Households with tall windows, glass doors and frameless balustrades want them cleaned without ladders. They need a window cleaning robot that holds itself on an upright pane, drives over it alone and wipes it with a damp, washable cloth. It must notice frames and open glass edges, stay put when the mains fails, and come off the glass with one hand. It works indoors and out, among water and mild cleaner.

We make small household appliances. Our works and regular suppliers cover stamping, die casting, extrusion, plastic and rubber moulding, turning, gear cutting, wire forming, textile converting, painting, electronics and final assembly. New tools are welcome if the volume repays them. Factory cost should stay near €75, adapter included.

| Need | Target or limit |
|---|---|
| Volume | 60,000 a year |
| Dry mass | 1.5 kg |
| Cleaner carried | 150 ml |
| Smallest pane | 400 × 400 mm, turning round included |
| Height above the glass in use | 95 mm at most |
| Unwiped strip along a frame | 8 mm at most |
| Cleaning time | 3 min/m² at most |
| Hold on the glass | 5 times the filled weight, also without mains |
| Hold after a power cut | 30 min at least |
| Finger room under the handle while carrying | 20 mm at least |
| Safety rope, in a fall | 600 N |
| Supply | 24 V DC, 70 W while cleaning; adapter plug 5.5 × 2.1 mm with screwed collar |
| Safety | IEC 60335-1, with a 60 N pull on the lead |

# The design

**What the glass asks for**

At the mass limit, with a full tank, the robot weighs 1.65 kg × 9.81 = 16 N. Five times that is 81 N of hold. Climbing is harder than hanging, because the drive must lift the weight and drag a wet cloth, and its grip comes from the same suction. So I have to decide how much of the suction presses on the drive and how much on the cloth.

The first choice is the wiping shape. Two rotating round pads could both clean and walk. But two 150 mm pads, which would turn in a 400 mm pane, leave 31 mm of dirt on the diagonal of every corner, and larger ones leave more. A square cloth reaches the corners, so the body becomes square too. I make the shell 255 mm square. With bumpers it is 256 × 264 mm, and its rounded corners sweep a circle of 361 mm, which fits the smallest pane.

A square cloth can't rotate, so something else must drive. Wheels would touch the wet glass along short lines. Two tracks, with 60 mm between wheel centres and belts 16 mm wide, give a longer contact, and fine cross grooves let water out. They steer by their difference in speed.

**Sharing the suction**

The cloth forms a ring, and the room inside it is pumped down. The seal encloses about 0.042 m², between 0.038 m² at its groove and 0.044 m² at the lip's tip. At 3 kPa that is 126 N.

If the cloth's plate were fixed to the chassis, small errors in height would decide whether cloth or tracks took the load. I let the plate float on eight posts, 0.6 mm in and 1.4 mm out. Four springs press it down with about 12 N, and a soft silicone lip seals its back with 3 N more. The tracks then keep 126 − 15 = 111 N. With suction on the plate itself, I estimate 44 N on the cloth. At a friction of 0.6 it drags with 26 N. The finished design weighs 16.3 N when filled, so climbing takes 26 + 16.3 = 42 N. For that the tracks need a friction of 42 / 111 = 0.38, which wet, soapy glass must prove.

A centrifugal fan makes the vacuum. Its 68 mm impeller has a tip speed of 64 m/s at 18,000 rpm. With 0.6 of ρu², that gives 1.2 × 64² × 0.6 = 3 kPa, and 24,000 rpm leaves reserve for leaks. It is acetal, with a welded shroud, on a brushless motor. The damp air leaves through a closed duct past the electrics and out at the rear.

**Track drive**

The belt runs on 22 teeth of 5 mm pitch, a radius of 17.5 mm. Climbing asks 42 / 2 × 0.0175 = 0.37 N m of each sprocket. I estimate 0.65 N m for a skid turn, which needs a friction of 0.65 / 0.0175 / 55.5 = 0.67, also to be proved.

A brushless planetary drive with a brake would do this, but the cost aim decides against it. I take a flat brushed motor of 11 mN m at 5,400 rpm, a 58:1 worm stage and a 32:12 spur stage. A single worm stage of 155 teeth at module 0.6 would need a wheel 93 mm across, higher than the body. With 41 % efficiency the output is 0.011 × 155 × 0.41 = 0.70 N m at 35 rpm, or 64 mm/s. The worm's lead angle is only 4.9°, so it should hold the track without a brake, helped by the shorted motor. The greased teeth need a friction of 0.08 for that, to be tested with the fan running; if the track creeps, it needs a brake.

At a 1.2 N m peak the pinion's teeth carry 1.2 / 0.0096 = 125 N, about 110 MPa at the root. That is too much for acetal, so the pinion is phosphor bronze and its gear sintered steel. The worm wheel carries only 26 N and can be acetal. A 683 ball bearing takes the worm's thrust both ways. Sintered bushes on both sides of each sprocket carry the stainless shaft.

Frame, gear lid and cover are PA6-GF30, which keeps the bearing seats stiff. One module serves both sides, turned half round, so there is one set of tools. Each track well lies in the vacuum, so its hood closes on foam gaskets.

**Water, edges and the handle**

The tank sits flat under the fan, with the air duct through its middle. Its inside comes to about 165 ml, which leaves some air above 150 ml. A tall tank beside the fan would take the tracks' room. A weighted strainer swings to the low side while the robot heads up or across the pane, and a pulsed pump feeds six nozzles behind the cloth.

Falling suction could reveal an open edge, but only once the seal is already leaking. I put a sprung pin at each corner instead. It drops 2 mm off the edge and trips a light barrier. Driving forwards, it is fully down 10.8 mm before the edge reaches the cloth's inner border, which leaves 0.17 s to stop. Sprung L-shaped bumpers feel frames through a second barrier.

A fixed handle with the full 20 mm of finger room would stand 68 + 20 + 5.3 = 93 mm above the glass, almost at the limit. My TPU strap rests with 12 mm under it. When lifted, its rear tongue slides 6 mm out of its foot and the room grows to about 22 mm. A snatch of three times the weight, 50 N, puts about 80 N along the strap, which the screwed feet have yet to prove.

The safety rope loops round a 6 mm steel pin held in both chassis and shell. With 36 mm between the middles of its grips, 600 N bends it to 600 × 36 / 4 / 21.2 = 255 MPa.

**Making, wiring and opening it**

At 60,000 a year nearly all plastic pieces are injection moulded, with walls near 2 mm and about 1° of draft. The shell needs one slide, for the window where lead and rope leave. The chassis and nozzle bars are PC-ABS V0 and the battery clip ABS V0, for the fire requirements. Hook strips, cloth and gaskets are die cut. Belts, seal and fill plug are moulded in silicone.

I buy motors, pump, battery, bearings, pins, valves, sensors and screws. Supply, battery, fan and pump plugs each have their own size, so they can't be swapped. Wires run in clips and clear of the fan's guarded rotor.

The chassis takes the nozzle bars first, then the welded and tested tank, the track modules, fan, pump, corners, board, tubes and battery. The shell arrives complete with handle, lead and rope. Seal, wiper plate and cloth close the underside. For service the cloth pulls off, which frees the nozzles. Eight screws through the hook strips release the plate, and four more behind it and the seal release the shell.

**Check against the brief**

- Volume: the processes suit it, but cavities, cycle times and assembly hours have to be worked out.
- Cost: not costed. Brushed motors, identical track modules and one-piece mouldings serve it, but the sum must be worked out before release.
- Dry mass: missed by about 0.01 kg. Shell and handle 0.287, chassis and tank 0.300, wiper 0.195, tracks 0.410 and the rest 0.295 make 1.487 kg. The wires, about 8 m at 2.5 g/m, and the short ends of lead and rope, about 7 g, bring it to about 1.51 kg. The shell's top is bare, because a 2 mm polycarbonate disc glued on it would add π × 0.108² × 0.002 × 1,200 = 0.088 kg, or 0.086 kg without the handle's cut-out. The rear foot therefore stands on a single 2 mm wall, which has to be tested under the handle's pull. Where the last 0.01 kg can be saved has to be worked out, and the robot weighed with the cloth widened as below.
- Cleaner: missed by about 1 ml. Filled level on its back, the tank traps about 16 ml of air round its neck, so 165 − 16 = 149 ml go in. The neck must become 1 mm shorter, which lets in about 5 ml more.
- Pane: met, 361 mm turning circle, not counting the flexible lead and rope.
- Height: met, 85.7 mm at the strap.
- Unwiped strip: met, 6.2 mm at the front and 2.2 mm at the sides. At the rear the lead can meet a deep frame first, so the robot must wipe such edges with its front or sides.
- Cleaning time: to be tested. Half-overlapped passes make 8 m/m², or 125 s, which leaves 55 s for turns.
- Hold: 126 / 16.3 = 7.7 times the weight, and 6.4 times at the 2.5 kPa kept on battery. To be tested for leakage.
- Power cut: 14.8 V × 0.65 Ah / 14 W gives 41 min. The 14 W is an estimate to be tested.
- Finger room: met by calculation, about 22 mm.
- Rope: to be tested. The pin's 255 MPa must be compared with its steel's yield point, and the moulded sockets need a drop test.
- Supply: the plug is met. The fan takes 41 W, climbing about 13 W, charging 5 W and the pump 2 W, or 61 W. A skid turn takes 13 × 0.65 / 0.37 = 23 W instead, which makes 71 W, so charging must pause in turns; to be tested. Stalled tracks exceed 70 W briefly, which the 90 W adapter covers but the buyer has yet to allow.
- IEC 60335-1 and the lead's pull: to be tested.
- One hand: to be tried. A long press on the button beside the strap stops the fan.
- Water, cleaner and sun: not shown; the shell's joints and the plastics need tests.

The thinnest margins are the skid turn, at 0.65 of 0.70 N m, and grip on soapy glass. Both rest on estimates and must be measured; if they fall short, gear ratio or belt must change. The edge pins also stand only 2 mm outside the cloth's inner border sideways, less than the 2.9 mm that a full drop takes, so turns beside an open edge must be made well inside it. That doesn't help when the robot slips sideways, and it could then fall. The need to notice open edges is therefore missed: before release the cloth's inner border must move inwards along both sides until the pins are fully down, with room to stop, before the edge reaches it. How far has to be worked out from the slip on soapy glass, together with the changed suction on the plate. The model below doesn't have this wider cloth, the shorter tank neck or the last saving in mass yet.

design.py (build123d, millimetres) builds the pieces and their assembly, and ends with product, the parts list, where each made piece names the folder of its shop programs. Its other words: bodies: what moves as one, the first standing still; joins: how the copies of a body hold; joints: a tree, each at 0 in the pose drawn; lifted: off the floor for this move; stops: copies that meet at the end of a range; couples: gears, screws, belts and cables; followers: pushed along until they touch; rolls: how it runs on the floor; springs: their two ends; cables: drawn only; order: each copy with the way it comes from, and how far; show: about six seconds of the product at work; along: threaded on before the wire is fixed; bends: pressed aside as the other moves; in_place: wound, tied or threaded where it sits; yearly: how many are made in a year; spec: the ratings, loads, sizes and flows of such a product; drives: what moves each axis; tools: tool points with their payload. Part 1 of 3:

FILE: design.py
"""Square window cleaning robot: it clings by vacuum, runs on two tracks and wipes with a damp cloth.
The glass is z = 0, the tracks run along y, and the button is toward -y."""

import math
from functools import cache

from build123d import *


# ---- Moulding and screws
WALL, THIN, DRAFT, RIB_DRAFT = 2, 1.6, 1, 0.6
BIG_PILOT, BIG_HOLE, BIG_BOSS = 2.3, 3.2, 6.4  # for 2.9 screws in plastic
SMALL_PILOT, SMALL_HOLE, SMALL_BOSS = 1.75, 2.5, 4.8  # for 2.2 screws in plastic
RIDGE_W, RIDGE_H = 0.55, 0.3  # energy director, which melts into the other face in an ultrasonic weld

# ---- Shell
HALF, SKIRT_R, SKIRT_Z, LEDGE_Z, TOP_Z = 127.5, 8, 14.6, 26.5, 68
SIDE_HALF, SIDE_R, SIDE_IN, SIDE_BLEND = 125.2, 31.5, 3.8, 2
SHOULDER = [(60.6, SIDE_HALF - SIDE_IN, SIDE_R - SIDE_IN), (63.6, 120.5, 26), (66.4, 113.8, 18), (67.8, 112.4, 72), (TOP_Z, 111, 106)]  # control rows of the top's curve: z, half width, corner radius
SIDE_SLOPE = SIDE_IN / (SHOULDER[0][0] - LEDGE_Z)
FLAT_R, CEILING_Z, BEZEL_R = 108.2, TOP_Z - WALL, 114
DIMPLE_ROWS = [(117.7, 15, 3.9), (123.5, 12, 3.9), (129.3, 9, 3.4), (135.1, 6, 2.3), (141, 3, 1.6)]  # radius, count, largest diameter
DIMPLE_STEP, DIMPLE_LEAST, DIMPLE_GROWTH, DIMPLE_DEPTH = 3, 1.6, 0.6, 0.6
SPEAKER_ANGLE, SPEAKER_AT, SPEAKER_D, SPEAKER_Z = 225, 122.5, 23, 62
GROMMET_X, GROMMET_Z, GROMMET = 80, 42, (24, 8)
LEAD_X, LEAD_D, ROPE_X, ROPE_D = 86, 4, 75, 3
ROPE_AT, ROPE_PIN, ROPE_PIN_Z, ROPE_SOCKET, ROPE_GRIP = (ROPE_X, 103), (6, 45), 19, 10, 9  # the rope's steel pin stands in sockets of shell and chassis
CLAMP_Y, CLAMP_Z, CLAMP_T = 90.5, GROMMET_Z - LEAD_D / 2, 2.5
CLAMP_POSTS, LEAD_CLIPS = [(LEAD_X + x, CLAMP_Y) for x in (-7, 7)], [(LEAD_X, y) for y in (0, 45)]

# ---- Handle and button
HANDLE_W, FOOT_TOP, STRAP_T, STRAP_RISE, STRAP_R = 36, 74, 5.3, 11.7, 125
STRAP_FRONT, STRAP_REAR, FOOT_TIP, FOOT_END, SEAM = -81, 54, -120, 73, 0.2
PANEL, PANEL_PITCH = (125, 23), 2.6
POCKET_Z, TONGUES, TONGUE_W, TONGUE_T = 61, (12.5, 16.5), 31.4, 3
STRAP_DRAW = 6  # the rear tongue slides out of its foot as the strap is lifted, which leaves 22 for the fingers
FRONT_PINS, REAR_PINS = [(x, -86.5) for x in (-10, 10)], [(x, 58.5) for x in (-8, 8)]
BUTTON_Y, BUTTON_Z, BUTTON_D, RING_D, RING_T, TURRET_D, TURRET_BLEND = -100.2, 75.5, 19.7, 27.6, 2, 30, 0.9
BUTTON_BOARD_Z, BUTTON_BOARD, BUTTON_SCREW_X, BUTTON_WIRE_Y, BUTTON_T, BUTTON_PLAY = 64, (25, 17), 9, -6, 1.8, 0.5
SWITCH_H, SWITCH_BODY, SWITCH_TRAVEL = 5, 3.6, 0.3  # 6 x 6 x 5 tact switch
BUTTON_TRAVEL = BUTTON_PLAY + SWITCH_TRAVEL

# ---- Pad plate and cloth
CLOTH_T, CLOTH_HALF, HOOK_T = 3, 125.8, 1
PLATE_Z, PLATE_TOP, PLATE_RIM, PLATE_END, PLATE_SIDE = 3.5, 6, 13.8, 104.5, 113.5
PLATE_CORNER, PLATE_CORNER_TOP, PLATE_RETURN = (124.5, 125), 8, 4.4
PLATE_LIFT, PLATE_DROP = 0.6, 1.4  # the plate floats both ways from its place on the glass
LAND, LAND_Z, DECK, DECK_Z = (112, 91, 37), 2.3, (100, 64, 10), 4.5
WINDOW, WINDOW_Y, WINDOW_Z, TRACK_WINDOW, COLLAR_Z, SILL_Z = 48.5, 58, 8, 28, 13, 7
COLLAR = (25, 106)
END_POSTS = [(x * 86, y * 114.5) for y in (-1, 1) for x in (-1, 1)]
SIDE_POSTS = [(x * 115.5, y * 82) for y in (-1, 1) for x in (-1, 1)]
WELL_D, WELL_BORE, POST_D, POST_END = 10.2, 7.6, 4.4, 7.2
POST_PLAY, POST_SLACK = 0.5, 1.1  # across and along the end posts' slots, which point to the middle; the side posts have the slack all round
NOZZLE_Y, NOZZLE_PITCH, NOZZLE_D, NOZZLE_SLOT, SLOT_BRIDGE = 108.5, 64.7, 6.4, 4, 27
HOOK_EDGE, HOOK_IN, HOOK_SLOT, HOOK_HOLE = 122.5, 92, (153, 14.5), 9
EDGE_SLOTS, COMB = (51, 41), (13, 3.6, 2, 10.5)  # comb: count, pitch, width, top
SEAL, SEAL_GROOVE, SEAL_FOOT = (104.8, 94, 38), (2, 3, 1.2), 2.3  # groove: width, depth, wall
LIP_REACH, LIP_PRESS, LIP_ROOT, LIP_TIP = 8, 0.7, 1.3, 0.8

# ---- Corners, given for the front right one
BUMPER_X, BUMPER_Y, BUMPER_R, BUMPER_LEGS, HEEL_R = 128, 132, 8, (106, 118), 4.6
BUMPER_Z, BUMPER_KNEE, ARM_Z, ARM_TOP, GUIDE_Z = 1.3, 7.4, 8.8, 10.8, 11
BUMPER_TRAVEL, GUIDES = 2, [(114.3, -117.5), (105, -97)]
BUMPER_SPRING, FLAG_Y, FLAG_TOP = (104.5, -119, 14, 3.2), -95.3, 33.3  # spring: x, start, length, diameter
PROBE_X, PROBE_Y, PROBE_D, PROBE_SLOT = 114.3, -105, 6.6, (11.5, 8, 106.3)
PROBE_DROP, PROBE_CONE, PROBE_COLLAR, PROBE_STEM, PROBE_FLAG, PROBE_TOP = 2, 2.3, 8, (3, 28.6), 2, 32.4  # stem: diameter, top
SLEEVE_D, SLEEVE_Z, COLLAR_SEAT, PROBE_BORE, PROBE_HOUSING, HOUSING_TOP, CAP_Z = 9.4, 6.8, 13, 8.6, 11.2, 27, 24
SENSOR_Z, BARRIER_H, BEAM_Y, SENSOR_SCREW_Y, SENSOR_WIRE_Y, SENSOR_PEG_Y = 35.5, 5.4, -92.6, -86, -77.5, -70

# ---- Chassis
FLOOR_Z, FLOOR_TOP, CHASSIS_HALF, CHASSIS_RIM = SKIRT_Z - 0.1, 16.5, 125, 21.5  # the shell seats on its towers, clear of the rim
SEAT_Z, GASKET_T, FLANGE_TOP = 18.5, 3, 20.5
TOWERS, TOWER_Z = [(x * 111, y * 58) for y in (-1, 1) for x in (-1, 1)], 48
STUD_Z = 22
CROSS_RIBS, CROSS_RIB_Z = [(96, 68), (88, 76)], 6  # half length, y
BATTERY, BATTERY_AT, CLIP_SPAN, BATTERY_PAD = (52, 31, 23), (-76, 93), 43, (11, 26, 3)
CLIP_Z = FLOOR_TOP + BATTERY[2] + BATTERY_PAD[2] * 2 / 3
PUMP_AT, PUMP_Z, PUMP_EARS, PUMP_PORTS = (80, -NOZZLE_Y), 30.5, 16, 7
EXHAUST, EXHAUST_SLOTS = (26, 86, 120.2), (7, 7.2, 5.4)  # well: half width, front, rear; slots: count, pitch, width
BARB_D, BARB_BORE, BARB_H, TUBE_D, TUBE_BORE, TUBE_BEND = 3.2, 1.2, 8, 4.5, 2.5, 6
TUBE_X, TUBE_Z, SUCTION_Z, TUBE_CLIPS = 43, 57, 52, (-39, 20)
FRONT_BARB, REAR_BARB, VACUUM_BARB = (57, -NOZZLE_Y), (TUBE_X, NOZZLE_Y), (56, -70.2)
BAR_Z, BAR_W, BAR_FLOOR, NOZZLE_SEAT, NOZZLE_H, ORIFICE, SLIT_VALVE = 7, 8.8, 2, (5.5, 3.5), 2.6, 0.4, (3.4, 1.5)  # seat: diameter, depth

# ---- Tank and intake
PANEL_Z, PANEL_HALF, PANEL_RIM_Z, GRILLE_Z, GRILLE_RING = 15.5, (43.5, 52.5), 8, 14, 72
GRILLE_HOLE, GRILLE_PITCH, GRILLE_RINGS = 2.3, 3.7, 7
PORT_AT, PORT_D, PORT_FRAME, TETHER_Y, PLUG_TAB = (34.5, 38), 10, (17, 23, 2.5), 10, 7  # frame: width, length, shift
TANK_HALF, TANK_WALL, TANK_TOP, LID_TOP, DUCT_D = (48, 84), 1.8, 32.5, 34.3, 60  # holds 150 ml
END_EARS, SIDE_EARS = [(x * 33, y * 89.3) for y in (-1, 1) for x in (-1, 1)], [(s * 52.6, s * -14) for s in (1, -1)]
TANK_EARS = END_EARS + SIDE_EARS
OUTLET, VENT, PICKUP_Z, ELBOW, PICKUP_HOSE, STRAINER, STRAINER_AT = (0, 46), (20, 70), 26.4, 4.4, (3, 2), (8, 14), (27, 71)

# ---- Fan
IMPELLER_D, EYE_D, BLADES, SHROUD_Z, BLADE_Z, BACK_Z = 68, 30.4, 9, 35.3, 36.8, 42.6
FAN_SHAFT, FAN_FLAT, EYE_GAP, E_CLIP = 3, 1, 0.4, (2.3, 6, 0.6)  # DIN 6799: groove, outside, thickness
VOLUTE, VOLUTE_STEP, VOLUTE_TONGUE, ROOF_Z, ROOF_TOP = 37.5, 2.6, -19, 47, 48.8
OUTLET_HALF, OUTLET_BENDS, OUTLET_END = 22, (56, 48), 118.2  # bends: outer and inner wall
GUARD, GUARD_TOP, WIRE_X, WIRE_CLIPS = (34, 37.6), CEILING_Z - 0.5, 25, [(1, -18), (1, 18), (-1, -18), (-1, 18), (-1, 48)]  # clips: side, y
FAN_EARS, FAN_EAR_Z, FAN_BOLTS = [(37, -30), (-37.5, -34), (30, 35), (-36, 75)], 40.3, 18

# ---- Track module, given for the right one; the left is the same, turned half round
TRACK_X, BELT_W, AXLE_Z, AXLE_Y = 80, 16, 20, 30
BELT_PITCH, WHEEL_TEETH, WHEEL_R, WHEEL_W = 5, 22, 17.1, 16.6  # T5 profile
WHEEL_FLANGE, WHEEL_RIM, HUB_W = (18.8, 1.1), 3.2, 19.3  # flange: radius, thickness
CORD_D, CORD_TURNS, CORD_PITCH, TAKE_UP = 0.6, 6, 2.4, 0.3  # the idler stands off by the take-up, which stretches the cord to 20 N
GROOVE = (0.9, 0.6)
MODULE, PINION_TEETH, GEAR_TEETH, SHIFT, WORM_WHEEL_TEETH, WORM_D = 0.6, 12, 32, 0.3, 58, 7
RATIO = WORM_WHEEL_TEETH * GEAR_TEETH / PINION_TEETH
LAY_ANGLE, LAY_PIN, LAY_PIN_LENGTH, PINION_BORE, IDLER_PIN, IDLER_PIN_LENGTH = 40, 2, 16, 2.07, 4, 28
LAY_Y = AXLE_Y - MODULE * (PINION_TEETH + GEAR_TEETH) / 2 * math.cos(math.radians(LAY_ANGLE))
LAY_Z = AXLE_Z + MODULE * (PINION_TEETH + GEAR_TEETH) / 2 * math.sin(math.radians(LAY_ANGLE))
WORM_X, WORM_Z, LEAD = 57.5, LAY_Z + (MODULE * WORM_WHEEL_TEETH + WORM_D) / 2, math.pi * MODULE
LEAD_ANGLE, WORM_PLAY = math.atan(MODULE / WORM_D), 0.04  # the play comes off the worm and off its wheel
WORM_JOURNAL, WORM_THREAD, WORM_HUB, WORM_BORE = (3, 9.5), 13, (7, 7), (2.32, 9)  # diameter, length
WORM_BEARING, BEARING_AT, WORM_SHOULDER, WORM_CLIP = (3, 7, 3), 2, 4.2, (1.9, 4.5, 0.5)  # 683 ball bearing and DIN 6799 clip
WORM_NECK = (5.4, 6)  # room for the threading tool
MOTOR_SHAFT, MOTOR_FLAT, WORM_PILOT, GRUB, GRUB_LENGTH, GRUB_BACK = 2.3, 0.85, (2.1, 10), 2, 2.5, 4
GEARBOX, LID_X, FRAME_X, COVER_X = (1, 41, 9.4, 54.2), 54.8, 68.2, 89.8  # inside faces
MOTOR_Y, MOTOR = 42.6, (24.2, 18.3, 42)  # size 290: diameter, flats, length
PINION_X, PINION_W, GEAR_X, GEAR_W, WORM_WHEEL_W = 55.2, 10.8, 60.2, 5.6, 4
SHAFT_D, SHAFT_FLAT, JOURNAL, GEAR_FLAT, BUSH = 7.5, 2.7, 4.96, 2, (5, 8, 4)  # sprocket and gear each sit on two flats
SHAFT_STEPS = (GEAR_X, FRAME_X + WALL + 0.2, COVER_X - 0.2, COVER_X + BUSH[2] - 0.2)
HOOD_R, CHEEK_R, FLANGE_Y, FLANGE_X = 20.9, 17, 65.5, (48.6, 100.8)  # the hood is too near for the belt to ride over a tooth
COVER_GASKET, GASKET_LAP, HOOD_END = 1.5, 1.6, COVER_X - 1
TRACK_EARS = [(84, 61), (84, -61), (62.5, -61)]
LID_LUGS, COVER_LUGS = [(-3.2, 42), (45.2, 26), (80, 32.8)], [(-22, 45), (22, 45), (0, 28)]  # y, z
LID_PEGS, PEG_D, PEG_SLACK = [(-3.2, 34.5), (72.5, 32.8)], 2.4, 0.5  # the first peg locates the lid; the second has the slack along its slot
COVER_CLIPS, COVER_CLIP_Z = (-14, 14), 35

# ---- Main board
BOARD_T, BOARD_Z, BOARD_AT, BOARD = 1.6, 38, (-2.5, -82), (83, 72)
BOARD_POSTS, LID_POSTS = [(-40, -100), (35, -100)], [(-40, -50), (35, -50)]
PRESSURE_AT, AERIAL_AT = (26, VACUUM_BARB[1]), (26, -106)

ADD, CUT, KEEP = Mode.ADD, Mode.SUBTRACT, Mode.INTERSECT
CORNERS = [(1, 1), (-1, 1), (-1, -1), (1, -1)]  # signs that carry the front right corner to all four


# ---- Sketches and features that the pieces share
def rounds(d, *spots):
    with BuildSketch() as s, Locations(*(spots or [(0, 0)])):
        Circle(d / 2)
    return s.sketch


def pads(w, h, *spots, r=0):
    with BuildSketch() as s, Locations(*(spots or [(0, 0)])):
        RectangleRounded(w, h, r) if r else Rectangle(w, h)
    return s.sketch


def field(x0, x1, y0, y1, r=0):
    return pads(abs(x1 - x0), abs(y1 - y0), ((x0 + x1) / 2, (y0 + y1) / 2), r=r)


def square(x, y, r, grow=0):
    return pads(2 * (x + grow), 2 * (y + grow), r=r + grow)


def slots(length, width, *spots, angle=0):
    with BuildSketch() as s, Locations(*(spots or [(0, 0)])):
        SlotOverall(length, width, rotation=angle)
    return s.sketch


def outline(*steps):
    """A closed outline: a point draws a line to it, a pair of points an arc through the first to the second."""
    with BuildSketch() as s:
        with BuildLine():
            at = steps[0]
            for step in (*steps[1:], steps[0]):
                arc = isinstance(step[0], tuple)
                if arc:
                    ThreePointArc(at, *step)
                elif math.dist(at, step) > 1e-6:
                    Line(at, step)
                at = step[1] if arc else step
        make_face()
    return s.sketch


def polar(r, angle, centre=(0, 0)):
    return centre[0] + r * math.cos(math.radians(angle)), centre[1] + r * math.sin(math.radians(angle))


def four(*spots):
    return [(sx * x, sy * y) for sx, sy in CORNERS for x, y in spots]


def two(*spots):
    return [(s * x, s * y) for s in (1, -1) for x, y in spots]


def mirrored(sketch):
    """The sketch in all four corners."""
    with BuildSketch() as s:
        add(sketch)
        mirror(about=Plane.YZ)
        mirror(about=Plane.XZ)
    return s.sketch


def prism(sketch, z0, z1, lean=0, plane=Plane.XY):
    """The sketch extruded from z0 to z1, its walls leaning in by the draft on the way."""
    base = plane.offset(z0)
    way = base.z_dir * math.copysign(1, z1 - z0)
    solids = [Solid.extrude(face, way * abs(z1 - z0)) for face in (base * sketch).faces()]
    if lean:
        solids = [s.draft([f for f in s.faces() if abs(f.normal_at().dot(way)) < 0.5], Plane(base.origin, z_dir=way), lean) for s in solids]
    return solids


def boss(sketch, z0, z1, lean=0, plane=Plane.XY):
    add(prism(sketch, z0, z1, lean, plane))


def pocket(sketch, z0, z1, lean=0, plane=Plane.XY):
    add(prism(sketch, z0, z1, lean, plane), mode=CUT)


def turned(*profile, at=((0, 0),), mode=ADD):
    """A profile of (radius, z) revolved about z, at each spot."""
    solid = Solid.revolve((Plane.XZ * outline(*profile)).face(), 360, Axis.Z)
    add([Pos(*spot) * solid for spot in at], mode=mode)


def pilots(d, z0, z1, *spots):
    """Cored screw holes from z0 to z1, with a lead-in."""
    way = math.copysign(1, z1 - z0)
    end = d / 2 - max(abs(z1 - z0) - 8, 0) * 0.02
    turned((0, z0), (d / 2 + 0.3, z0), (d / 2 + 0.04, z0 + 0.5 * way), (end - 0.04, z1), (0, z1), at=spots, mode=CUT)


def barbs(z, floor, *spots):
    """Hose tails for 2.5 mm tube on the level z, bored down to floor."""
    r, ridge = BARB_D / 2, z + BARB_H - 3
    turned((0, z), (r + 0.05, z), (r - 0.05, ridge - 0.3), (r + 0.1, ridge), (r - 0.25, z + BARB_H), (0, z + BARB_H), at=spots)
    pocket(rounds(BARB_BORE + 0.2, *spots), floor, z + BARB_H, RIB_DRAFT)


def ridge(band, z, way):
    """An energy director on the level z, along the line that band(grow) outlines."""
    boss(band(RIDGE_W / 2) - band(-RIDGE_W / 2), z, z + way * RIDGE_H, 40)


def forks(gap, *spots):
    """Pairs of fingers that hold wires which run along y."""
    return pads(1.9, 4, *[(x + side * (gap + 1.9) / 2, y) for x, y in spots for side in (-1, 1)])


def teeth(count, shift=0.0, thinned=0.06):
    """An involute spur gear of 20 degrees, with a tooth on +x."""
    pressure, pitch_r = math.radians(20), MODULE * count / 2
    base_r, tip_r, root_r = pitch_r * math.cos(pressure), pitch_r + MODULE * (1 + shift), pitch_r - MODULE * (1.25 - shift)
    involute = lambda a: math.tan(a) - a
    half = lambda r: math.degrees((MODULE * (math.pi / 2 + 2 * shift * math.tan(pressure)) - thinned) / (2 * pitch_r) + involute(pressure) - involute(math.acos(min(base_r / r, 1))))
    low = max(base_r, root_r)
    mid, steps = (low + tip_r) / 2, []
    for k in range(count):
        at = lambda r, side: polar(r, k * 360 / count + side * half(r))
        steps += [at(root_r, -1), at(low, -1), (at(mid, -1), at(tip_r, -1)), at(tip_r, 1), (at(mid, 1), at(low, 1)), at(root_r, 1)]
    return outline(*steps)


def d_shape(d, flat):
    return rounds(d) - field(-d, d, flat, d)


def two_flats(d, flat):
    return rounds(d) & pads(2 * d, 2 * flat)


# ---- Shell and handle
def cushion(rows):
    """A solid whose rounded square outline flows through the control rows (z, half width, corner radius)."""
    side = Face.make_bezier_surface([[(half, r - half, z), (half, half - r, z)] for z, half, r in rows])
    corner = Face.make_bezier_surface([[(half, half - r, z), (half, half, z), (half - r, half, z)] for z, half, r in rows], [[1, math.sqrt(0.5), 1]] * len(rows))
    ends = [(Plane.XY.offset(z) * square(half, half, r)).face() for z, half, r in (rows[0], rows[-1])]
    return Solid(Shell([face.rotate(Axis.Z, turn) for turn in range(0, 360, 90) for face in (side, corner)] + ends)).fix()


@cache
def hull(inset=0):
    """The body above the skirt: leaning sides under a cushion-shaped top; with an inset, the room inside it."""
    with BuildPart() as p:
        boss(square(SIDE_HALF, SIDE_HALF, SIDE_R, -inset * 0.8), LEDGE_Z - inset, SHOULDER[0][0] - inset, math.degrees(math.atan(SIDE_SLOPE)))
        add(cushion([(z - inset, half - inset * 0.8, r - inset * 0.8) for z, half, r in SHOULDER]))
    return p.part


def dimples():
    """Each dimple of the top: its spot, diameter, floor, and whether it is open for the speaker."""
    for row, (radius, count, largest) in enumerate(DIMPLE_ROWS):
        for k in range(count):
            off = k - (count - 1) / 2
            d = min(DIMPLE_LEAST + DIMPLE_GROWTH * min(k, count - 1 - k), largest)
            face = max(point.Z for point, _ in hull().find_intersection_points(Axis((*polar(radius, 45 + off * DIMPLE_STEP), 0), (0, 0, 1))))
            for corner in range(45, 360, 90):
                yield polar(radius, corner + off * DIMPLE_STEP), d, face - DIMPLE_DEPTH, corner == SPEAKER_ANGLE and abs(off) <= 1 - row / 2


def foot_seat(grow=0):
    return field(-HANDLE_W / 2 - SEAM - grow, HANDLE_W / 2 + SEAM + grow, FOOT_TIP - grow * 3, STRAP_FRONT + grow)


SPEAKER_SPOT = polar(SPEAKER_AT, SPEAKER_ANGLE)
ROPE_PIN_TOP = ROPE_PIN_Z + ROPE_PIN[1]
BUTTON_POSTS = [(x, BUTTON_Y) for x in (-BUTTON_SCREW_X, BUTTON_SCREW_X)]
REAR_WALL = Plane((GROMMET_X, SIDE_HALF - (GROMMET_Z - LEDGE_Z) * SIDE_SLOPE, GROMMET_Z), x_dir=(-1, 0, 0), z_dir=(0, 1, 0))
GROMMET_SEAT = Plane((0, 0, 0), x_dir=(1, 0, 0), z_dir=(0, SIDE_SLOPE, 1))  # the wall's lean, seen from the grommet


def shell_room():
    """The hollow under the shell, less the seats and bosses that hang into it."""
    with BuildPart() as p:
        add(hull(WALL + 0.2))
        boss(square(HALF, HALF, SKIRT_R, -WALL), SKIRT_Z, LEDGE_Z - WALL, DRAFT)
        boss(rounds(2 * FLAT_R), CEILING_Z - WALL, CEILING_Z)  # the flat top is one wall thick
        pocket(foot_seat(WALL), TOP_Z, POCKET_Z - WALL, DRAFT)
        pocket(rounds(BIG_BOSS + 2 * WALL + 0.4, *REAR_PINS), TOP_Z, POCKET_Z - WALL, DRAFT)
        pocket(rounds(SMALL_BOSS, *BUTTON_POSTS), POCKET_Z, POCKET_Z - 4, DRAFT)
        pocket(rounds(BIG_BOSS + 0.4, *TOWERS), TOP_Z, TOWER_Z, RIB_DRAFT)
        pocket(rounds(SPEAKER_D + 3.2, SPEAKER_SPOT) - rounds(SPEAKER_D - 2.6, SPEAKER_SPOT), TOP_Z, SPEAKER_Z - 2.5, DRAFT)  # speaker seat
        boss(rounds(SPEAKER_D + 0.2, SPEAKER_SPOT), SPEAKER_Z - 2.5, SPEAKER_Z, DRAFT)
        # socket for the rope's pin, posts and saddle for the cord clamp, their ribs to the rear wall, and clips for the supply wires
        (left, _), (right, _) = CLAMP_POSTS
        pocket(rounds(ROPE_SOCKET, ROPE_AT), TOP_Z, ROPE_PIN_TOP - ROPE_GRIP, RIB_DRAFT)
        pocket(rounds(BIG_BOSS + 0.4, *CLAMP_POSTS), TOP_Z, CLAMP_Z, RIB_DRAFT)
        pocket(field(left, right, CLAMP_Y - 0.9, CLAMP_Y + 0.9), TOP_Z, CLAMP_Z + LEAD_D - 0.3, RIB_DRAFT)
        pocket(field(ROPE_X - 0.9, ROPE_X + 0.9, ROPE_AT[1], HALF) + field(right - 0.8, right + 0.8, CLAMP_Y, HALF) + field(left - 2.4, left - 0.8, CLAMP_Y, ROPE_AT[1]), TOP_Z, ROPE_PIN_TOP - ROPE_GRIP + 0.5, RIB_DRAFT)
        pocket(forks(3.8, *LEAD_CLIPS), TOP_Z, CEILING_Z - 9, RIB_DRAFT)
    return p.part


def make_shell():
    with BuildPart() as p:
        boss(square(HALF, HALF, SKIRT_R), SKIRT_Z, LEDGE_Z, DRAFT)
        add(hull())
        fillet([e for e in p.edges().filter_by_position(Axis.Z, LEDGE_Z - 0.01, LEDGE_Z + 0.01) if max(abs((e @ 0.5).X), abs((e @ 0.5).Y)) < SIDE_HALF + 0.1 and math.hypot((e @ 0.5).X, (e @ 0.5).Y) < 170], SIDE_BLEND)
        add(shell_room(), mode=CUT)
        pocket(rounds(2 * BEZEL_R + 1.2) - rounds(2 * BEZEL_R), TOP_Z + 1, TOP_Z - 0.45)
        pocket(foot_seat(0.1), TOP_Z + 1, POCKET_Z, RIB_DRAFT)
        pocket(rounds(BIG_BOSS + 0.4, *REAR_PINS), TOP_Z + 1, POCKET_Z, DRAFT)
        boss(rounds(SMALL_BOSS, *BUTTON_POSTS), POCKET_Z, BUTTON_BOARD_Z, DRAFT)
        pilots(SMALL_PILOT, BUTTON_BOARD_Z, POCKET_Z - 2.8, *BUTTON_POSTS)
        pilots(BIG_PILOT, TOWER_Z, TOWER_Z + 17, *TOWERS)
        pilots(BIG_PILOT, CLAMP_Z, CLAMP_Z + 22.5, *CLAMP_POSTS)
        r, mouth = ROPE_PIN[0] / 2, ROPE_PIN_TOP - ROPE_GRIP
        turned((0, mouth), (r + 0.6, mouth), (r - 0.02, mouth + 1.2), (r - 0.02, ROPE_PIN_TOP), (0, ROPE_PIN_TOP), at=[ROPE_AT], mode=CUT)
        pocket(rounds(BIG_HOLE, *FRONT_PINS, *REAR_PINS) + slots(11, 5, (0, BUTTON_Y + BUTTON_WIRE_Y)), POCKET_Z, POCKET_Z - WALL)
        pocket(slots(*GROMMET), 1, -4, DRAFT, REAR_WALL)
        add([prism(rounds(d, spot), TOP_Z + 1, SPEAKER_Z + 1 if through else floor, DRAFT * through)[0] for spot, d, floor, through in dimples()], mode=CUT)
    return p.part


STRAP_MID, STRAP_HALF = (STRAP_FRONT + STRAP_REAR) / 2, (STRAP_REAR - STRAP_FRONT) / 2
STRAP_BOW = (STRAP_HALF**2 + STRAP_RISE**2) / (2 * STRAP_RISE)  # the crown's radius and an end's together
STRAP_ANGLE = math.degrees(math.asin(STRAP_HALF / STRAP_BOW))


def under_strap(depth, reach=20):
    """Side view of all that lies more than depth under the strap's top face."""
    crown = lambda a: polar(STRAP_R - depth, 90 + a, (STRAP_MID, FOOT_TOP + STRAP_RISE - STRAP_R))
    end = lambda y, a: polar(STRAP_BOW - STRAP_R + depth, a - 90, (y, FOOT_TOP + STRAP_BOW - STRAP_R))
    front, rear, z = STRAP_FRONT - reach, STRAP_REAR + reach, FOOT_TOP - depth
    return outline((front, 0), (front, z), (STRAP_FRONT, z), (end(STRAP_FRONT, STRAP_ANGLE / 2), crown(STRAP_ANGLE)), (crown(0), crown(-STRAP_ANGLE)),
                   (end(STRAP_REAR, -STRAP_ANGLE / 2), (STRAP_REAR, z)), (rear, z), (rear, 0))


def strap_top(x, y):
    """The place on the strap's top face over x, y."""
    off = abs(y - STRAP_MID)
    if off < STRAP_R * STRAP_HALF / STRAP_BOW:
        slope = math.asin(off / STRAP_R)
        z = FOOT_TOP + STRAP_RISE - STRAP_R * (1 - math.cos(slope))
    else:
        slope = math.asin((STRAP_HALF - off) / (STRAP_BOW - STRAP_R))
        z = FOOT_TOP + (STRAP_BOW - STRAP_R) * (1 - math.cos(slope))
    return Pos(x, y, z) * Rot(-math.copysign(math.degrees(slope), y - STRAP_MID), 0, 0)


def make_strap():
    under = FOOT_TOP - STRAP_T
    length, width = PANEL
    with BuildPart() as seam:
        boss(slots(length + 1.4, width + 1.4, (0, STRAP_MID), angle=90) - slots(length, width, (0, STRAP_MID), angle=90), under, FOOT_TOP + 20)
        pocket(under_strap(0.5), -HANDLE_W, HANDLE_W, plane=Plane.YZ)
    with BuildPart() as p:
        boss(under_strap(0) - under_strap(STRAP_T), -HANDLE_W, HANDLE_W, plane=Plane.YZ)
        add(prism(field(-HANDLE_W / 2, HANDLE_W / 2, STRAP_FRONT + SEAM, STRAP_REAR - SEAM), under - 1, FOOT_TOP + 20, DRAFT), mode=KEEP)
        fillet([e for e in p.edges() if abs((e @ 0.5).X) > 15 and abs((e % 0.5).Y) > 0.5 and (e @ 0.5).Z > strap_top(0, (e @ 0.5).Y).position.Z - 1], 1)
        half = TONGUE_W / 2  # tongues under the feet; the front one is thinned under the button
        boss(field(-half, half, STRAP_FRONT + 1, STRAP_FRONT - TONGUES[0], 0.5) + field(-half, half, STRAP_REAR - 1, STRAP_REAR + 6) + field(-half, half, STRAP_REAR, STRAP_REAR + TONGUES[1], 5.4), under, under + TONGUE_T)
        pocket(rounds(BIG_BOSS - 0.2, *FRONT_PINS) + slots(BIG_BOSS + STRAP_DRAW, BIG_BOSS, *[(x, y + STRAP_DRAW / 2) for x, y in REAR_PINS], angle=90), under, under + TONGUE_T)
        pocket(rounds(BUTTON_D + 4.6, (0, BUTTON_Y)), under + TONGUE_T, under + TONGUE_T - 1.2)
        add(seam.part, mode=CUT)
        pit = Solid.make_wedge(2, 0.7, 2, 1, 1, 1, 1, Plane((0, 0, 0))).moved(Rot(0, 0, 45) * Rot(-90, 0, 0) * Pos(-1, -0.25, -1))
        grid = [((i + j % 2 / 2) * PANEL_PITCH, j * PANEL_PITCH * 0.85) for i in range(-5, 5) for j in range(-30, 31)]
        add([strap_top(x, STRAP_MID + y) * pit for x, y in grid if math.hypot(x, max(abs(y) - (length - width) / 2, 0)) < width / 2 - 1], mode=CUT)
    return p.part


def foot_side(depth):
    """Side view of the front foot, or of the hollow that depth inside it."""
    low = POCKET_Z - depth
    return outline((STRAP_FRONT + depth, low), (STRAP_FRONT + depth, FOOT_TOP - depth), (-91, FOOT_TOP - depth), ((-101 + depth / 4, 72.8 - depth), (-110.5 + depth / 2, 69.2 - depth * 0.9)),
                   (FOOT_TIP + 1.6 * depth, 62.9 - depth / 8), (FOOT_TIP + 1.6 * depth, low))


def foot_pins(spots):
    boss(rounds(BIG_BOSS - 0.3, *spots), FOOT_TOP - WALL, POCKET_Z, RIB_DRAFT)
    pilots(BIG_PILOT, POCKET_Z, FOOT_TOP - WALL - 0.5, *spots)


def make_front_foot():
    spot, seat = [(0, BUTTON_Y)], BUTTON_Z - RING_T
    with BuildPart() as room:
        boss(foot_side(WALL), -HANDLE_W, HANDLE_W, plane=Plane.YZ)
        add(prism(field(WALL - HANDLE_W / 2 - 0.2, HANDLE_W / 2 - WALL + 0.2, -HALF, 0), POCKET_Z - 1, FOOT_TOP, RIB_DRAFT), mode=KEEP)
    with BuildPart() as p:
        boss(foot_side(0), -HANDLE_W, HANDLE_W, plane=Plane.YZ)
        add(prism(field(-HANDLE_W / 2, HANDLE_W / 2, -HALF, STRAP_FRONT), POCKET_Z, FOOT_TOP + 1, RIB_DRAFT), mode=KEEP)
        fillet([e for e in p.edges() if abs((e @ 0.5).X) > 15 and abs((e % 0.5).Y) > 0.5 and (e @ 0.5).Z > POCKET_Z + 1], 0.9)
        turned((0, POCKET_Z + 2), (TURRET_D / 2 + 2, POCKET_Z + 2), (TURRET_D / 2 + 0.1, BUTTON_Z - 0.5), ((TURRET_D / 2 - 0.1, BUTTON_Z - 0.15), (TURRET_D / 2 - 0.5, BUTTON_Z)), (0, BUTTON_Z), at=spot)
        fillet([e for e in p.edges().filter_by(GeomType.LINE, reverse=True) if TURRET_D / 2 + 0.2 < math.dist(spot[0], list(e @ 0.5)[:2]) < TURRET_D / 2 + 2 and abs((e @ 0.5).X) < TURRET_D / 2 + 1.3], TURRET_BLEND)
        add(room.part, mode=CUT)
        turned((0, POCKET_Z), (14.4, POCKET_Z), (12, seat), (RING_D / 2 + 0.03, seat), (RING_D / 2 + 0.03, BUTTON_Z), (0, BUTTON_Z), at=spot, mode=CUT)
        foot_pins(FRONT_PINS)
    return p.part


def make_rear_foot():
    plan = lambda inset: field(inset - HANDLE_W / 2, HANDLE_W / 2 - inset, STRAP_REAR - 20, FOOT_END - inset, 7.5 - inset)
    with BuildPart() as p:
        boss(plan(0), TOP_Z, FOOT_TOP, DRAFT)
        fillet(p.edges().group_by(Axis.Z)[-1], 1)
        pocket(plan(WALL), TOP_Z, FOOT_TOP - WALL, DRAFT)
        pocket(field(-HANDLE_W, HANDLE_W, 0, STRAP_REAR), FOOT_TOP, TOP_Z)
        foot_pins(REAR_PINS)
    return p.part


def make_button_ring():
    with BuildPart() as p:
        turned((BUTTON_D / 2 + 0.2, 0), (RING_D / 2, 0), (RING_D / 2, RING_T - 0.2), (RING_D / 2 - 0.2, RING_T), (BUTTON_D / 2 + 0.2, RING_T))
    return p.part


def make_button():
    r, stem = BUTTON_D / 2, BUTTON_BOARD_Z + BOARD_T + SWITCH_H + BUTTON_PLAY - BUTTON_Z
    with BuildPart() as p:
        turned((0, -0.35), (5.2, -0.35), (5.2, -0.55), (5.9, -0.55), (5.9, -0.35), (7, -0.35), (7.8, 0), (r - 0.3, 0), (r, -0.3), (r, -RING_T), (r + 1.5, -RING_T), (r + 1.5, -RING_T - 1.1),
               (r - 1.5, -RING_T - 1.1), (r - 1.6, -BUTTON_T), (1.3, -BUTTON_T), (1.2, stem), (0, stem))
        pocket(slots(7, 0.7, angle=90), 0, -0.55)  # the lamp shines through this bar and the ring round it
    return p.part


def make_grommet():
    with BuildPart() as p:
        boss(slots(GROMMET[0] + 4, GROMMET[1] + 4), 0, 1.2, 12, GROMMET_SEAT)
        boss(slots(GROMMET[0] + 0.4, GROMMET[1] + 0.4), 0.6, -4, DRAFT)
        boss(slots(GROMMET[0] + 0.7, GROMMET[1] + 0.7), -2.5, -4, 12)  # bead behind the wall
        pocket(rounds(LEAD_D + 0.8, (GROMMET_X - LEAD_X, 0)) + slots(2 * ROPE_D + 2.4, ROPE_D + 1.4, (GROMMET_X - ROPE_X, 0)), 2, -4, DRAFT)
    return p.part


# ---- Pad plate, hook strips, cloth and seal
NOZZLES = [(k * NOZZLE_PITCH, y) for y in (-NOZZLE_Y, NOZZLE_Y) for k in (-1, 0, 1)]
TRACKS = [(-TRACK_X, 0), (TRACK_X, 0)]


def probe_slots(grow=0):
    return slots(PROBE_SLOT[0] + 2 * grow, PROBE_SLOT[1] + 2 * grow, *four((PROBE_X, PROBE_SLOT[2])), angle=90)


def end_strip(grow=0):
    """The hook strip behind the tracks, or with grow its recess."""
    strip = field(-HOOK_EDGE - grow, HOOK_EDGE + grow, HOOK_IN - grow, HOOK_EDGE + grow, 2)
    strip -= pads(40, 24 - 2 * grow, (-128 - grow, 102), (128 + grow, 102), r=5) + pads(40, 14, (-120.5 - grow, 91 - grow), (120.5 + grow, 91 - grow), r=1)
    return strip - slots(HOOK_SLOT[0] - 2 * grow, HOOK_SLOT[1] - 2 * grow, (0, NOZZLE_Y)) - rounds(HOOK_HOLE - 2 * grow, *END_POSTS)


def side_strip(grow=0):
    return field(PLATE_END - grow, HOOK_EDGE + 1 + grow, -94.5 - grow, 94.5 + grow, 1) - square(*LAND, 0.8 - grow) - rounds(HOOK_HOLE - 2 * grow, *SIDE_POSTS)


def comb_slots():
    count, pitch, width, _ = COMB
    return pads(width, 6, *[((k - (count - 1) / 2) * pitch, HALF - 0.5) for k in range(count)])


def make_pad_plate():
    recess = CLOTH_T + HOOK_T
    walls = pads(2 * PLATE_END, WALL, (0, WALL / 2 - HALF), (0, HALF - WALL / 2)) + pads(WALL, 2 * PLATE_SIDE, (WALL / 2 - HALF, 0), (HALF - WALL / 2, 0))
    walls += mirrored(field(PLATE_END - WALL, PLATE_END, HALF - PLATE_RETURN, HALF) + field(HALF - PLATE_RETURN, HALF, PLATE_SIDE - WALL, PLATE_SIDE))
    with BuildPart() as p:
        boss(pads(2 * PLATE_END, 2 * HALF) + pads(2 * HALF, 2 * PLATE_SIDE) + square(*PLATE_CORNER, 4), PLATE_Z, PLATE_TOP)
        boss(walls, PLATE_TOP, PLATE_RIM, RIB_DRAFT)
        boss(mirrored((square(*PLATE_CORNER, 4) - square(*PLATE_CORNER, 4, -1.4)) & field(PLATE_END + 0.01, HALF, PLATE_SIDE + 0.01, HALF)), PLATE_TOP, PLATE_CORNER_TOP)
        strips = end_strip(0.2) + side_strip(0.2)
        pocket(strips + strips.rotate(Axis.Z, 180), PLATE_Z, recess)
        boss(square(*LAND), PLATE_Z, LAND_Z, 35)
        pocket(square(*LAND, -THIN), PLATE_TOP, LAND_Z + WALL, 5)
        boss(square(*DECK, THIN), LAND_Z + WALL, DECK_Z + WALL, 5)
        pocket(square(*DECK), LAND_Z, DECK_Z, 30)
        boss(square(WINDOW, WINDOW_Y, 5, WALL), DECK_Z + WALL, WINDOW_Z, 13)
        pocket(square(WINDOW, WINDOW_Y, 5), DECK_Z, WINDOW_Z, 12)
        boss(pads(TRACK_WINDOW + 3, 2 * WINDOW_Y + 3, *TRACKS, r=6), DECK_Z + WALL, SILL_Z, DRAFT)
        gearboxes = pads(12, 50, *two((FRAME_X - 3, AXLE_Y - 9)))
        boss(pads(COLLAR[0] + 2 * THIN, COLLAR[1] + 2 * THIN, *TRACKS, r=3.6) - gearboxes, SILL_Z, COLLAR_Z, DRAFT)
        pocket(pads(TRACK_WINDOW, 2 * WINDOW_Y, *TRACKS, r=5), DECK_Z, DECK_Z + 1.5, 35)
        pocket(pads(COLLAR[0] + 0.2, COLLAR[1] + 0.2, *TRACKS, r=2.1), DECK_Z, COLLAR_Z, RIB_DRAFT)
        stop, top = POST_END + PLATE_DROP, FLOOR_Z - PLATE_LIFT
        boss(rounds(WELL_D, *END_POSTS, *SIDE_POSTS), PLATE_TOP, top, DRAFT)
        pocket(rounds(WELL_BORE, *END_POSTS, *SIDE_POSTS), PLATE_Z, stop, RIB_DRAFT)
        guides = [slots(POST_D + POST_SLACK, POST_D + POST_PLAY, (x, y), angle=math.degrees(math.atan2(y, x))) for x, y in END_POSTS]
        pocket(rounds(POST_D + POST_SLACK, *SIDE_POSTS) + guides, stop, top, -RIB_DRAFT)
        pocket(rounds(POST_D + 2.4, *END_POSTS, *SIDE_POSTS), top, top - 1, 45)
        rows = pads(2 * NOZZLE_PITCH, NOZZLE_SLOT, (0, -NOZZLE_Y), (0, NOZZLE_Y)) - pads(WALL, 2 * HALF, (-SLOT_BRIDGE, 0), (SLOT_BRIDGE, 0))
        edges = pads(10, 1.4, *four((EDGE_SLOTS[0], HALF - 2.9))) + pads(1.3, 10, *four((HALF - 2.75, EDGE_SLOTS[1])))
        pocket(rows + rounds(NOZZLE_D + 1, *NOZZLES) + probe_slots() + edges, PLATE_Z, PLATE_TOP)
        pocket(comb_slots(), PLATE_Z, COMB[3], DRAFT)
    return p.part


def make_end_strip():
    with BuildPart() as p:
        extrude(end_strip(), HOOK_T)
    return p.part


def make_side_strip():
    with BuildPart() as p:
        extrude(side_strip(), HOOK_T)
    return p.part


def make_cloth():  # microfibre on a thin foam with a loop backing, drawn as one layer
    with BuildPart() as p:
        extrude(square(CLOTH_HALF, CLOTH_HALF, 7) - square(*LAND, 0.3) - probe_slots(), CLOTH_T)
    return p.part


def make_plate_seal():
    """A lip of 55 Shore A in the chassis' groove. It is drawn into the plate by as much as it is bent, which takes 3 N;
    the air outside presses it on, and keeps it there as the plate sinks."""
    foot, root, tip = SEAL_FOOT / 2, FLOOR_Z - SEAL_GROOVE[1] - 0.3, PLATE_TOP - LIP_PRESS
    section = outline((-foot, FLOOR_Z), (-foot, root), (foot - LIP_ROOT * 1.4, root - 0.3), (LIP_REACH - LIP_TIP * 0.6, tip), (LIP_REACH, tip + LIP_TIP * 0.8), (foot, root), (foot, FLOOR_Z))
    with BuildPart() as p:
        sweep(Plane.XZ * Pos(SEAL[0], 0) * section, path=square(*SEAL).wire())
    return p.part


# ---- Chassis
PROBES = four((PROBE_X, PROBE_Y))
SEATS = two(*TRACK_EARS) + TANK_EARS
CLIP_STUDS = [(BATTERY_AT[0], BATTERY_AT[1] + s * CLIP_SPAN / 2) for s in (-1, 1)]
PUMP_STUDS = [(PUMP_AT[0] + s * PUMP_EARS, PUMP_AT[1] + 9) for s in (-1, 1)]
TOWER_BORE = 7.6


def openings():
    """Where the tank's panel and the two track modules pass through the floor."""
    track = field(FRAME_X - 5, COVER_X + 6.5, -52, 52, 2) + field(LID_X - 2.4, FRAME_X, GEARBOX[0] - 2.5, GEARBOX[1] + 2.5, 2)
    return square(*PANEL_HALF, 4, 0.5) + track + track.rotate(Axis.Z, 180)


def nozzle_bar_plan(grow=0, y=0):
    return slots(2 * NOZZLE_PITCH + BAR_W + 2 * grow, BAR_W + 2 * grow, (0, y))


def standoffs(top, d, pilot, depth, *spots):
    """Tall screw posts, cored from below."""
    boss(rounds(d + 0.6, *spots), FLOOR_TOP, top, RIB_DRAFT + 0.2)
    pocket(rounds(d - 1.8, *spots), FLOOR_Z, top - depth - 1.5, RIB_DRAFT)
    pilots(pilot, top, top - depth, *spots)


def exhaust_well(grow=0):
    half, front, rear = EXHAUST
    return field(-half - grow, half + grow, front - grow, rear + grow, 1 + grow)

def make_chassis():
    plan = lambda inset: square(CHASSIS_HALF, CHASSIS_HALF, SKIRT_R - 1.5, -inset)
    x, start, length, d = BUMPER_SPRING
    with BuildPart() as p:
        boss(plan(0), FLOOR_Z, CHASSIS_RIM, DRAFT)
        pocket(plan(WALL), CHASSIS_RIM, FLOOR_TOP, DRAFT)
        rim = (square(HALF, HALF, SKIRT_R, -0.6) - square(HALF, HALF, SKIRT_R, -4)) & field(PLATE_END + 0.4, HALF, -HALF, -PLATE_SIDE - 0.4)
        # the trough cages the bumper's spring before the bumper goes on; the bumper's lug reaches it through the slit
        trough = field(x - 3.1, x + 3.1, start - THIN, start + length + THIN) - field(x - 1.8, x + 1.8, start - 0.3, start + length) - field(x - 1.2, x + 1.2, start - 2, start)
        boss(mirrored(rim + trough), FLOOR_Z, GUIDE_Z, RIB_DRAFT)
        width, depth, wall = SEAL_GROOVE
        boss(square(*SEAL, width / 2 + wall) - square(*SEAL, width / 2) + (square(*SEAL, -width / 2) - square(*SEAL, -width / 2 - wall)), FLOOR_Z, FLOOR_Z - depth, RIB_DRAFT)
        boss(square(*PANEL_HALF, 4, 2.3) - square(*PANEL_HALF, 4, 0.5), FLOOR_Z, PANEL_RIM_Z, RIB_DRAFT)  # with the tank's side ears, this rim keeps the deck gasket squeezed
        boss(pads(6, THIN, *[(x - math.copysign(4.5, x), y) for x, y in SIDE_EARS]), FLOOR_Z, 9.5, RIB_DRAFT)
        for half, y in CROSS_RIBS:  # they carry the vacuum's load across to the tracks
            boss(pads(2 * half, THIN, (0, -y), (0, y)), FLOOR_Z, CROSS_RIB_Z, RIB_DRAFT)
        boss(pads(THIN, 13, *[(x, math.copysign(69.5, y)) for x, y in two(*TRACK_EARS)]), FLOOR_Z, 9, RIB_DRAFT)
        for y in (-NOZZLE_Y, NOZZLE_Y):
            boss(nozzle_bar_plan(1.3, y) - nozzle_bar_plan(0.1, y), FLOOR_Z, FLOOR_Z - 1.2)
        # posts that guide the pad plate and the bumpers
        for end, posts in ((POST_END, END_POSTS + SIDE_POSTS), (ARM_Z - 0.1, four(*GUIDES))):
            turned((0, FLOOR_Z), (POST_D / 2, FLOOR_Z), (POST_D / 2 - 0.07, end + 0.4), (POST_D / 2 - 0.35, end), (0, end), at=posts)
        boss(rounds(POST_D, *four(*GUIDES)), FLOOR_TOP, FLOOR_TOP + 2.5)
        pilots(SMALL_PILOT, POST_END, FLOOR_TOP - 0.9, *END_POSTS, *SIDE_POSTS)
        pilots(SMALL_PILOT, ARM_Z - 0.1, FLOOR_TOP + 1, *four(*GUIDES))
        # probe housings, whose sleeves guide the shanks down to the pad plate
        boss(rounds(PROBE_HOUSING, *PROBES), FLOOR_Z, GUIDE_Z, DRAFT)
        boss(rounds(SLEEVE_D, *PROBES), GUIDE_Z, SLEEVE_Z, DRAFT)
        boss(rounds(PROBE_HOUSING, *PROBES), FLOOR_TOP, HOUSING_TOP, RIB_DRAFT)
        shank, bore = PROBE_D / 2 + 0.13, PROBE_BORE / 2
        turned((0, SLEEVE_Z), (shank, SLEEVE_Z), (shank + 0.07, COLLAR_SEAT), (bore - 0.13, COLLAR_SEAT), (bore, CAP_Z), (bore, HOUSING_TOP - 0.3), (bore + 0.3, HOUSING_TOP), (0, HOUSING_TOP), at=PROBES, mode=CUT)
        standoffs(SENSOR_Z, SMALL_BOSS, SMALL_PILOT, 6.5, *four((PROBE_X, SENSOR_SCREW_Y)))
        boss(rounds(3.8, *four((PROBE_X, SENSOR_PEG_Y))), FLOOR_TOP, SENSOR_Z, RIB_DRAFT)
        boss(rounds(2, *four((PROBE_X, SENSOR_PEG_Y))), SENSOR_Z, SENSOR_Z + 2.4, 2)
        # towers for the shell's screws
        boss(rounds(TOWER_BORE + 3.6, *TOWERS), FLOOR_TOP, TOWER_Z + 1, DRAFT)
        ribs = field(TOWERS[3][0] + 4, CHASSIS_HALF - 1, TOWERS[3][1] - 0.7, TOWERS[3][1] + 0.7) + field(FLANGE_X[1] + 1.6, FLANGE_X[1] + 3.2, -1, 60) + field(FLANGE_X[1] + 2.4, CHASSIS_HALF - 1, 19.3, 20.7)
        boss(mirrored(ribs), FLOOR_TOP, CHASSIS_RIM - 0.5, DRAFT)
        turned((0, FLOOR_Z), (TOWER_BORE / 2, FLOOR_Z), (TOWER_BORE / 2 - 0.35, TOWER_Z - WALL), (BIG_HOLE / 2, TOWER_Z - WALL), (BIG_HOLE / 2, TOWER_Z), (BIG_BOSS / 2 + 0.15, TOWER_Z), (BIG_BOSS / 2 + 0.6, TOWER_Z + 1), (0, TOWER_Z + 1), at=TOWERS, mode=CUT)
        # blind bosses for tank, tracks, pump, battery clip and board
        boss(rounds(BIG_BOSS, *SEATS), FLOOR_TOP, SEAT_Z)
        boss(rounds(BIG_BOSS - 0.4, *SEATS), FLOOR_Z, 8.8, DRAFT)
        pilots(BIG_PILOT, SEAT_Z, 10.2, *SEATS)
        boss(rounds(SMALL_BOSS, *CLIP_STUDS, *PUMP_STUDS), FLOOR_TOP, STUD_Z, DRAFT)
        pilots(SMALL_PILOT, STUD_Z, FLOOR_TOP, *CLIP_STUDS, *PUMP_STUDS)
        boss(pads(BATTERY[0] + 3.4, BATTERY[1] + 3.4, BATTERY_AT, r=3.7) - pads(BATTERY[0] + 0.4, BATTERY[1] + 0.4, BATTERY_AT, r=2.2) - pads(16, 60, BATTERY_AT), FLOOR_TOP, FLOOR_TOP + 7, DRAFT)
        standoffs(BOARD_Z, SMALL_BOSS, SMALL_PILOT, 6.5, *BOARD_POSTS)
        # socket for the rope's pin, ribbed to the rim
        r, mouth = ROPE_PIN[0] / 2, ROPE_PIN_Z + ROPE_GRIP
        boss(rounds(ROPE_SOCKET + 0.4, ROPE_AT), FLOOR_TOP, mouth, DRAFT)
        boss(field(ROPE_X - 1, ROPE_X + 1, ROPE_AT[1] - 20, CHASSIS_HALF - 1) + pads(30, THIN, ROPE_AT), FLOOR_TOP, CHASSIS_RIM - 0.5, DRAFT)
        turned((0, mouth), (r + 1, mouth), (r + 0.02, mouth - 1.5), (r + 0.02, ROPE_PIN_Z), (0, ROPE_PIN_Z), at=[ROPE_AT], mode=CUT)
        pocket(rounds(ROPE_PIN[0], ROPE_AT), FLOOR_Z, ROPE_PIN_Z - WALL, DRAFT)
        boss(exhaust_well(THIN) - exhaust_well(), FLOOR_TOP, TANK_TOP, RIB_DRAFT)  # it leads the damp air past the electrics and out
        barbs(FLOOR_TOP, FLOOR_Z, FRONT_BARB, REAR_BARB, VACUUM_BARB)
        flags = pads(2.8, 4.8 + BUMPER_TRAVEL, *four((PROBE_X, FLAG_Y + BUMPER_TRAVEL / 2)))
        count, pitch, width = EXHAUST_SLOTS
        exhaust = pads(width, width, *[((k - (count - 1) / 2) * pitch, EXHAUST[2] - 0.3 - width / 2) for k in range(count)], r=1)
        pocket(openings() + flags + exhaust, FLOOR_Z, FLOOR_TOP)
    return p.part


def make_deck_gasket():
    with BuildPart() as p:
        extrude(square(FLANGE_X[1] + 0.5, FLANGE_Y + 2, 4) - openings() - rounds(BIG_BOSS + 0.2, *two(*TRACK_EARS), *SIDE_EARS), GASKET_T)
    return p.part


# ---- Corner bumpers and edge probes
def make_bumper():
    """The front right and rear left bumper: an L-shaped shoe on a sliding arm."""
    plan = lambda x, y, r: field(90, BUMPER_X - x, y - BUMPER_Y, -80, r)
    legs = field(BUMPER_LEGS[0], HALF + 10, -BUMPER_LEGS[1], -HALF - 10)
    x, start, _, d = BUMPER_SPRING
    with BuildPart() as p:
        add([Plane.XY.offset(BUMPER_KNEE) * plan(0, 0, BUMPER_R).face(), Plane.XY.offset(ARM_TOP) * plan(0.9, 3.2, BUMPER_R - 1).face()])
        loft(ruled=True)
        boss(plan(0, 0, BUMPER_R), BUMPER_KNEE, BUMPER_Z, 2)
        fillet(p.edges().group_by(Axis.Z)[0], 0.6)
        pocket(plan(1.8, WALL, BUMPER_R - WALL), BUMPER_Z, BUMPER_KNEE, DRAFT)
        pocket(plan(WALL, WALL + 0.2, BUMPER_R - WALL), BUMPER_KNEE, ARM_Z, 20)
        add(prism(legs, ARM_TOP, BUMPER_Z, RIB_DRAFT), mode=KEEP)
        heel = lambda u, way: outline((u - way, BUMPER_Z + HEEL_R), (u + way * 0.05, BUMPER_Z + HEEL_R), ((u + way * HEEL_R / 3, BUMPER_Z + HEEL_R * 0.3), (u + way * HEEL_R, BUMPER_Z - 0.05)), (u + way * HEEL_R, 0), (u - way, 0))
        pocket(heel(BUMPER_LEGS[0], 1), HALF - 5, HALF + 10, plane=Plane.XZ)
        pocket(heel(-BUMPER_LEGS[1], -1), HALF - 5, HALF + 10, plane=Plane.YZ)
        # the arm with its slots, spring lug and flag
        boss(field(x - 4.5, HALF - PLATE_RETURN - 0.9, -122.5, FLAG_Y + 3, 2), ARM_Z, ARM_TOP)
        ways = slots(POST_D + BUMPER_TRAVEL - 0.06, POST_D + 0.4, *[(gx, gy - BUMPER_TRAVEL / 2) for gx, gy in GUIDES], angle=90)
        pocket(ways + slots(SLEEVE_D + 1 + BUMPER_TRAVEL, SLEEVE_D + 0.6, (PROBE_X, PROBE_Y - BUMPER_TRAVEL / 2), angle=90), ARM_Z, ARM_TOP)
        lug = ARM_TOP + d + 0.2
        boss(outline((start - 3, ARM_TOP), (start, ARM_TOP), (start, lug - 0.6), (start - 0.6, lug), (start - 3, lug)), x - 1, x + 1, plane=Plane.YZ)
        boss(pads(1.8, 4, (PROBE_X, FLAG_Y)), ARM_TOP, FLAG_TOP, RIB_DRAFT)
        chamfer(p.edges().group_by(Axis.Z)[-1], 0.3)
    return p.part


def make_mirror_bumper():
    with BuildPart() as p:
        add(make_bumper().mirror(Plane.YZ))
    return p.part


COLLAR_AT = COLLAR_SEAT + PROBE_DROP


def make_probe():
    """It drops where the glass ends, and its cone of 35 degrees rides back up over the edge, up to a friction of 0.38."""
    r, stem, flag, shoulder = PROBE_D / 2, PROBE_STEM[0] / 2, PROBE_FLAG / 2, PROBE_STEM[1]
    with BuildPart() as p:
        turned((0, 0), ((0.15, 0.03), (0.3, 0.12)), (r, PROBE_CONE), (r, COLLAR_AT), (PROBE_COLLAR / 2, COLLAR_AT), (PROBE_COLLAR / 2, COLLAR_AT + 1.5), (stem, COLLAR_AT + 1.5),
               (stem, shoulder), (flag, shoulder + 0.5), (flag, PROBE_TOP - 0.3), (flag - 0.3, PROBE_TOP), (0, PROBE_TOP))
        for way in (1, -1):  # cored from both sides
            pocket(slots(COLLAR_AT - 3.8, 3, (0, COLLAR_AT / 2 + 1.4), angle=90), way * 4, way * 0.8, DRAFT, Plane.YZ)
    return p.part


def make_probe_cap():  # it guides the stem and seats the spring, and the light barrier above keeps it in
    bore, plug, top = PROBE_STEM[0] / 2 + 0.13, PROBE_BORE / 2 + 0.04, SENSOR_Z - BARRIER_H
    with BuildPart() as p:
        turned((bore + 0.4, CAP_Z), (plug - 0.3, CAP_Z), (plug, CAP_Z + 0.5), (plug, HOUSING_TOP), (5, HOUSING_TOP), (5, HOUSING_TOP + 1.2), (3.2, HOUSING_TOP + 1.2), (3.1, top), (bore + 0.06, top), (bore, CAP_Z + 0.4))
    return p.part


# ---- Tank and nozzles
def grille_holes():
    return [(0, 0)] + [polar(ring * GRILLE_PITCH, k * 60 / ring) for ring in range(1, GRILLE_RINGS + 1) for k in range(6 * ring)]


FRAME_AT, TETHER = (PORT_AT[0], PORT_AT[1] + PORT_FRAME[2]), (PORT_AT[0], PORT_AT[1] + TETHER_Y)


def make_tank():
    floor = SEAT_Z + TANK_WALL
    with BuildPart() as p:
        boss(square(*TANK_HALF, 6), SEAT_Z, TANK_TOP, RIB_DRAFT)
        boss(slots(21.4, 9.4, *[(x, y - math.copysign(6, y)) for x, y in END_EARS], angle=90) + pads(14, 9.4, *[(x - math.copysign(2.6, x), y) for x, y in SIDE_EARS], r=2), SEAT_Z, FLANGE_TOP)
        ribs = pads(1.5, 10, *[(x + side, y - math.copysign(5.5, y)) for x, y in END_EARS for side in (-3.9, 3.9)])
        boss(ribs + pads(9, 1.5, *[(x - math.copysign(3, x), y + side) for x, y in SIDE_EARS for side in (-3.9, 3.9)]), FLANGE_TOP, FLANGE_TOP + 4, DRAFT)
        boss(square(*PANEL_HALF, 4), SEAT_Z, PANEL_Z, DRAFT)
        pocket(square(*TANK_HALF, 6, -TANK_WALL), TANK_TOP, floor, RIB_DRAFT)
        pocket(square(*PANEL_HALF, 4, -TANK_WALL), floor, PANEL_Z + TANK_WALL, DRAFT)
        r = GRILLE_RING / 2
        turned((0, GRILLE_Z), (r - 7, GRILLE_Z), (r - 1.6, GRILLE_Z + 0.9), (r - 1.2, GRILLE_Z + 0.3), (r - 0.2, GRILLE_Z + 0.3), (r + 0.6, PANEL_Z), (0, PANEL_Z))
        boss(rounds(DUCT_D), PANEL_Z + TANK_WALL, TANK_TOP, RIB_DRAFT)
        pocket(rounds(DUCT_D - 2 * TANK_WALL), TANK_TOP, GRILLE_Z + WALL, RIB_DRAFT)
        boss(pads(*PORT_FRAME[:2], FRAME_AT, r=3) - pads(PORT_FRAME[0] - 2.4, PORT_FRAME[1] - 2.4, FRAME_AT, r=1.8), PANEL_Z, PANEL_Z - 1.2, 5)
        boss(rounds(PORT_D + 3.2, PORT_AT), PANEL_Z + TANK_WALL, floor, DRAFT)
        pocket(rounds(PORT_D, PORT_AT), PANEL_Z, floor, RIB_DRAFT)
        pocket(rounds(2.6, TETHER), PANEL_Z, PANEL_Z + TANK_WALL)
        pocket(rounds(BIG_HOLE, *TANK_EARS), SEAT_Z, FLANGE_TOP)
        pocket(rounds(GRILLE_HOLE, *grille_holes()), GRILLE_Z, GRILLE_Z + WALL)
    return p.part
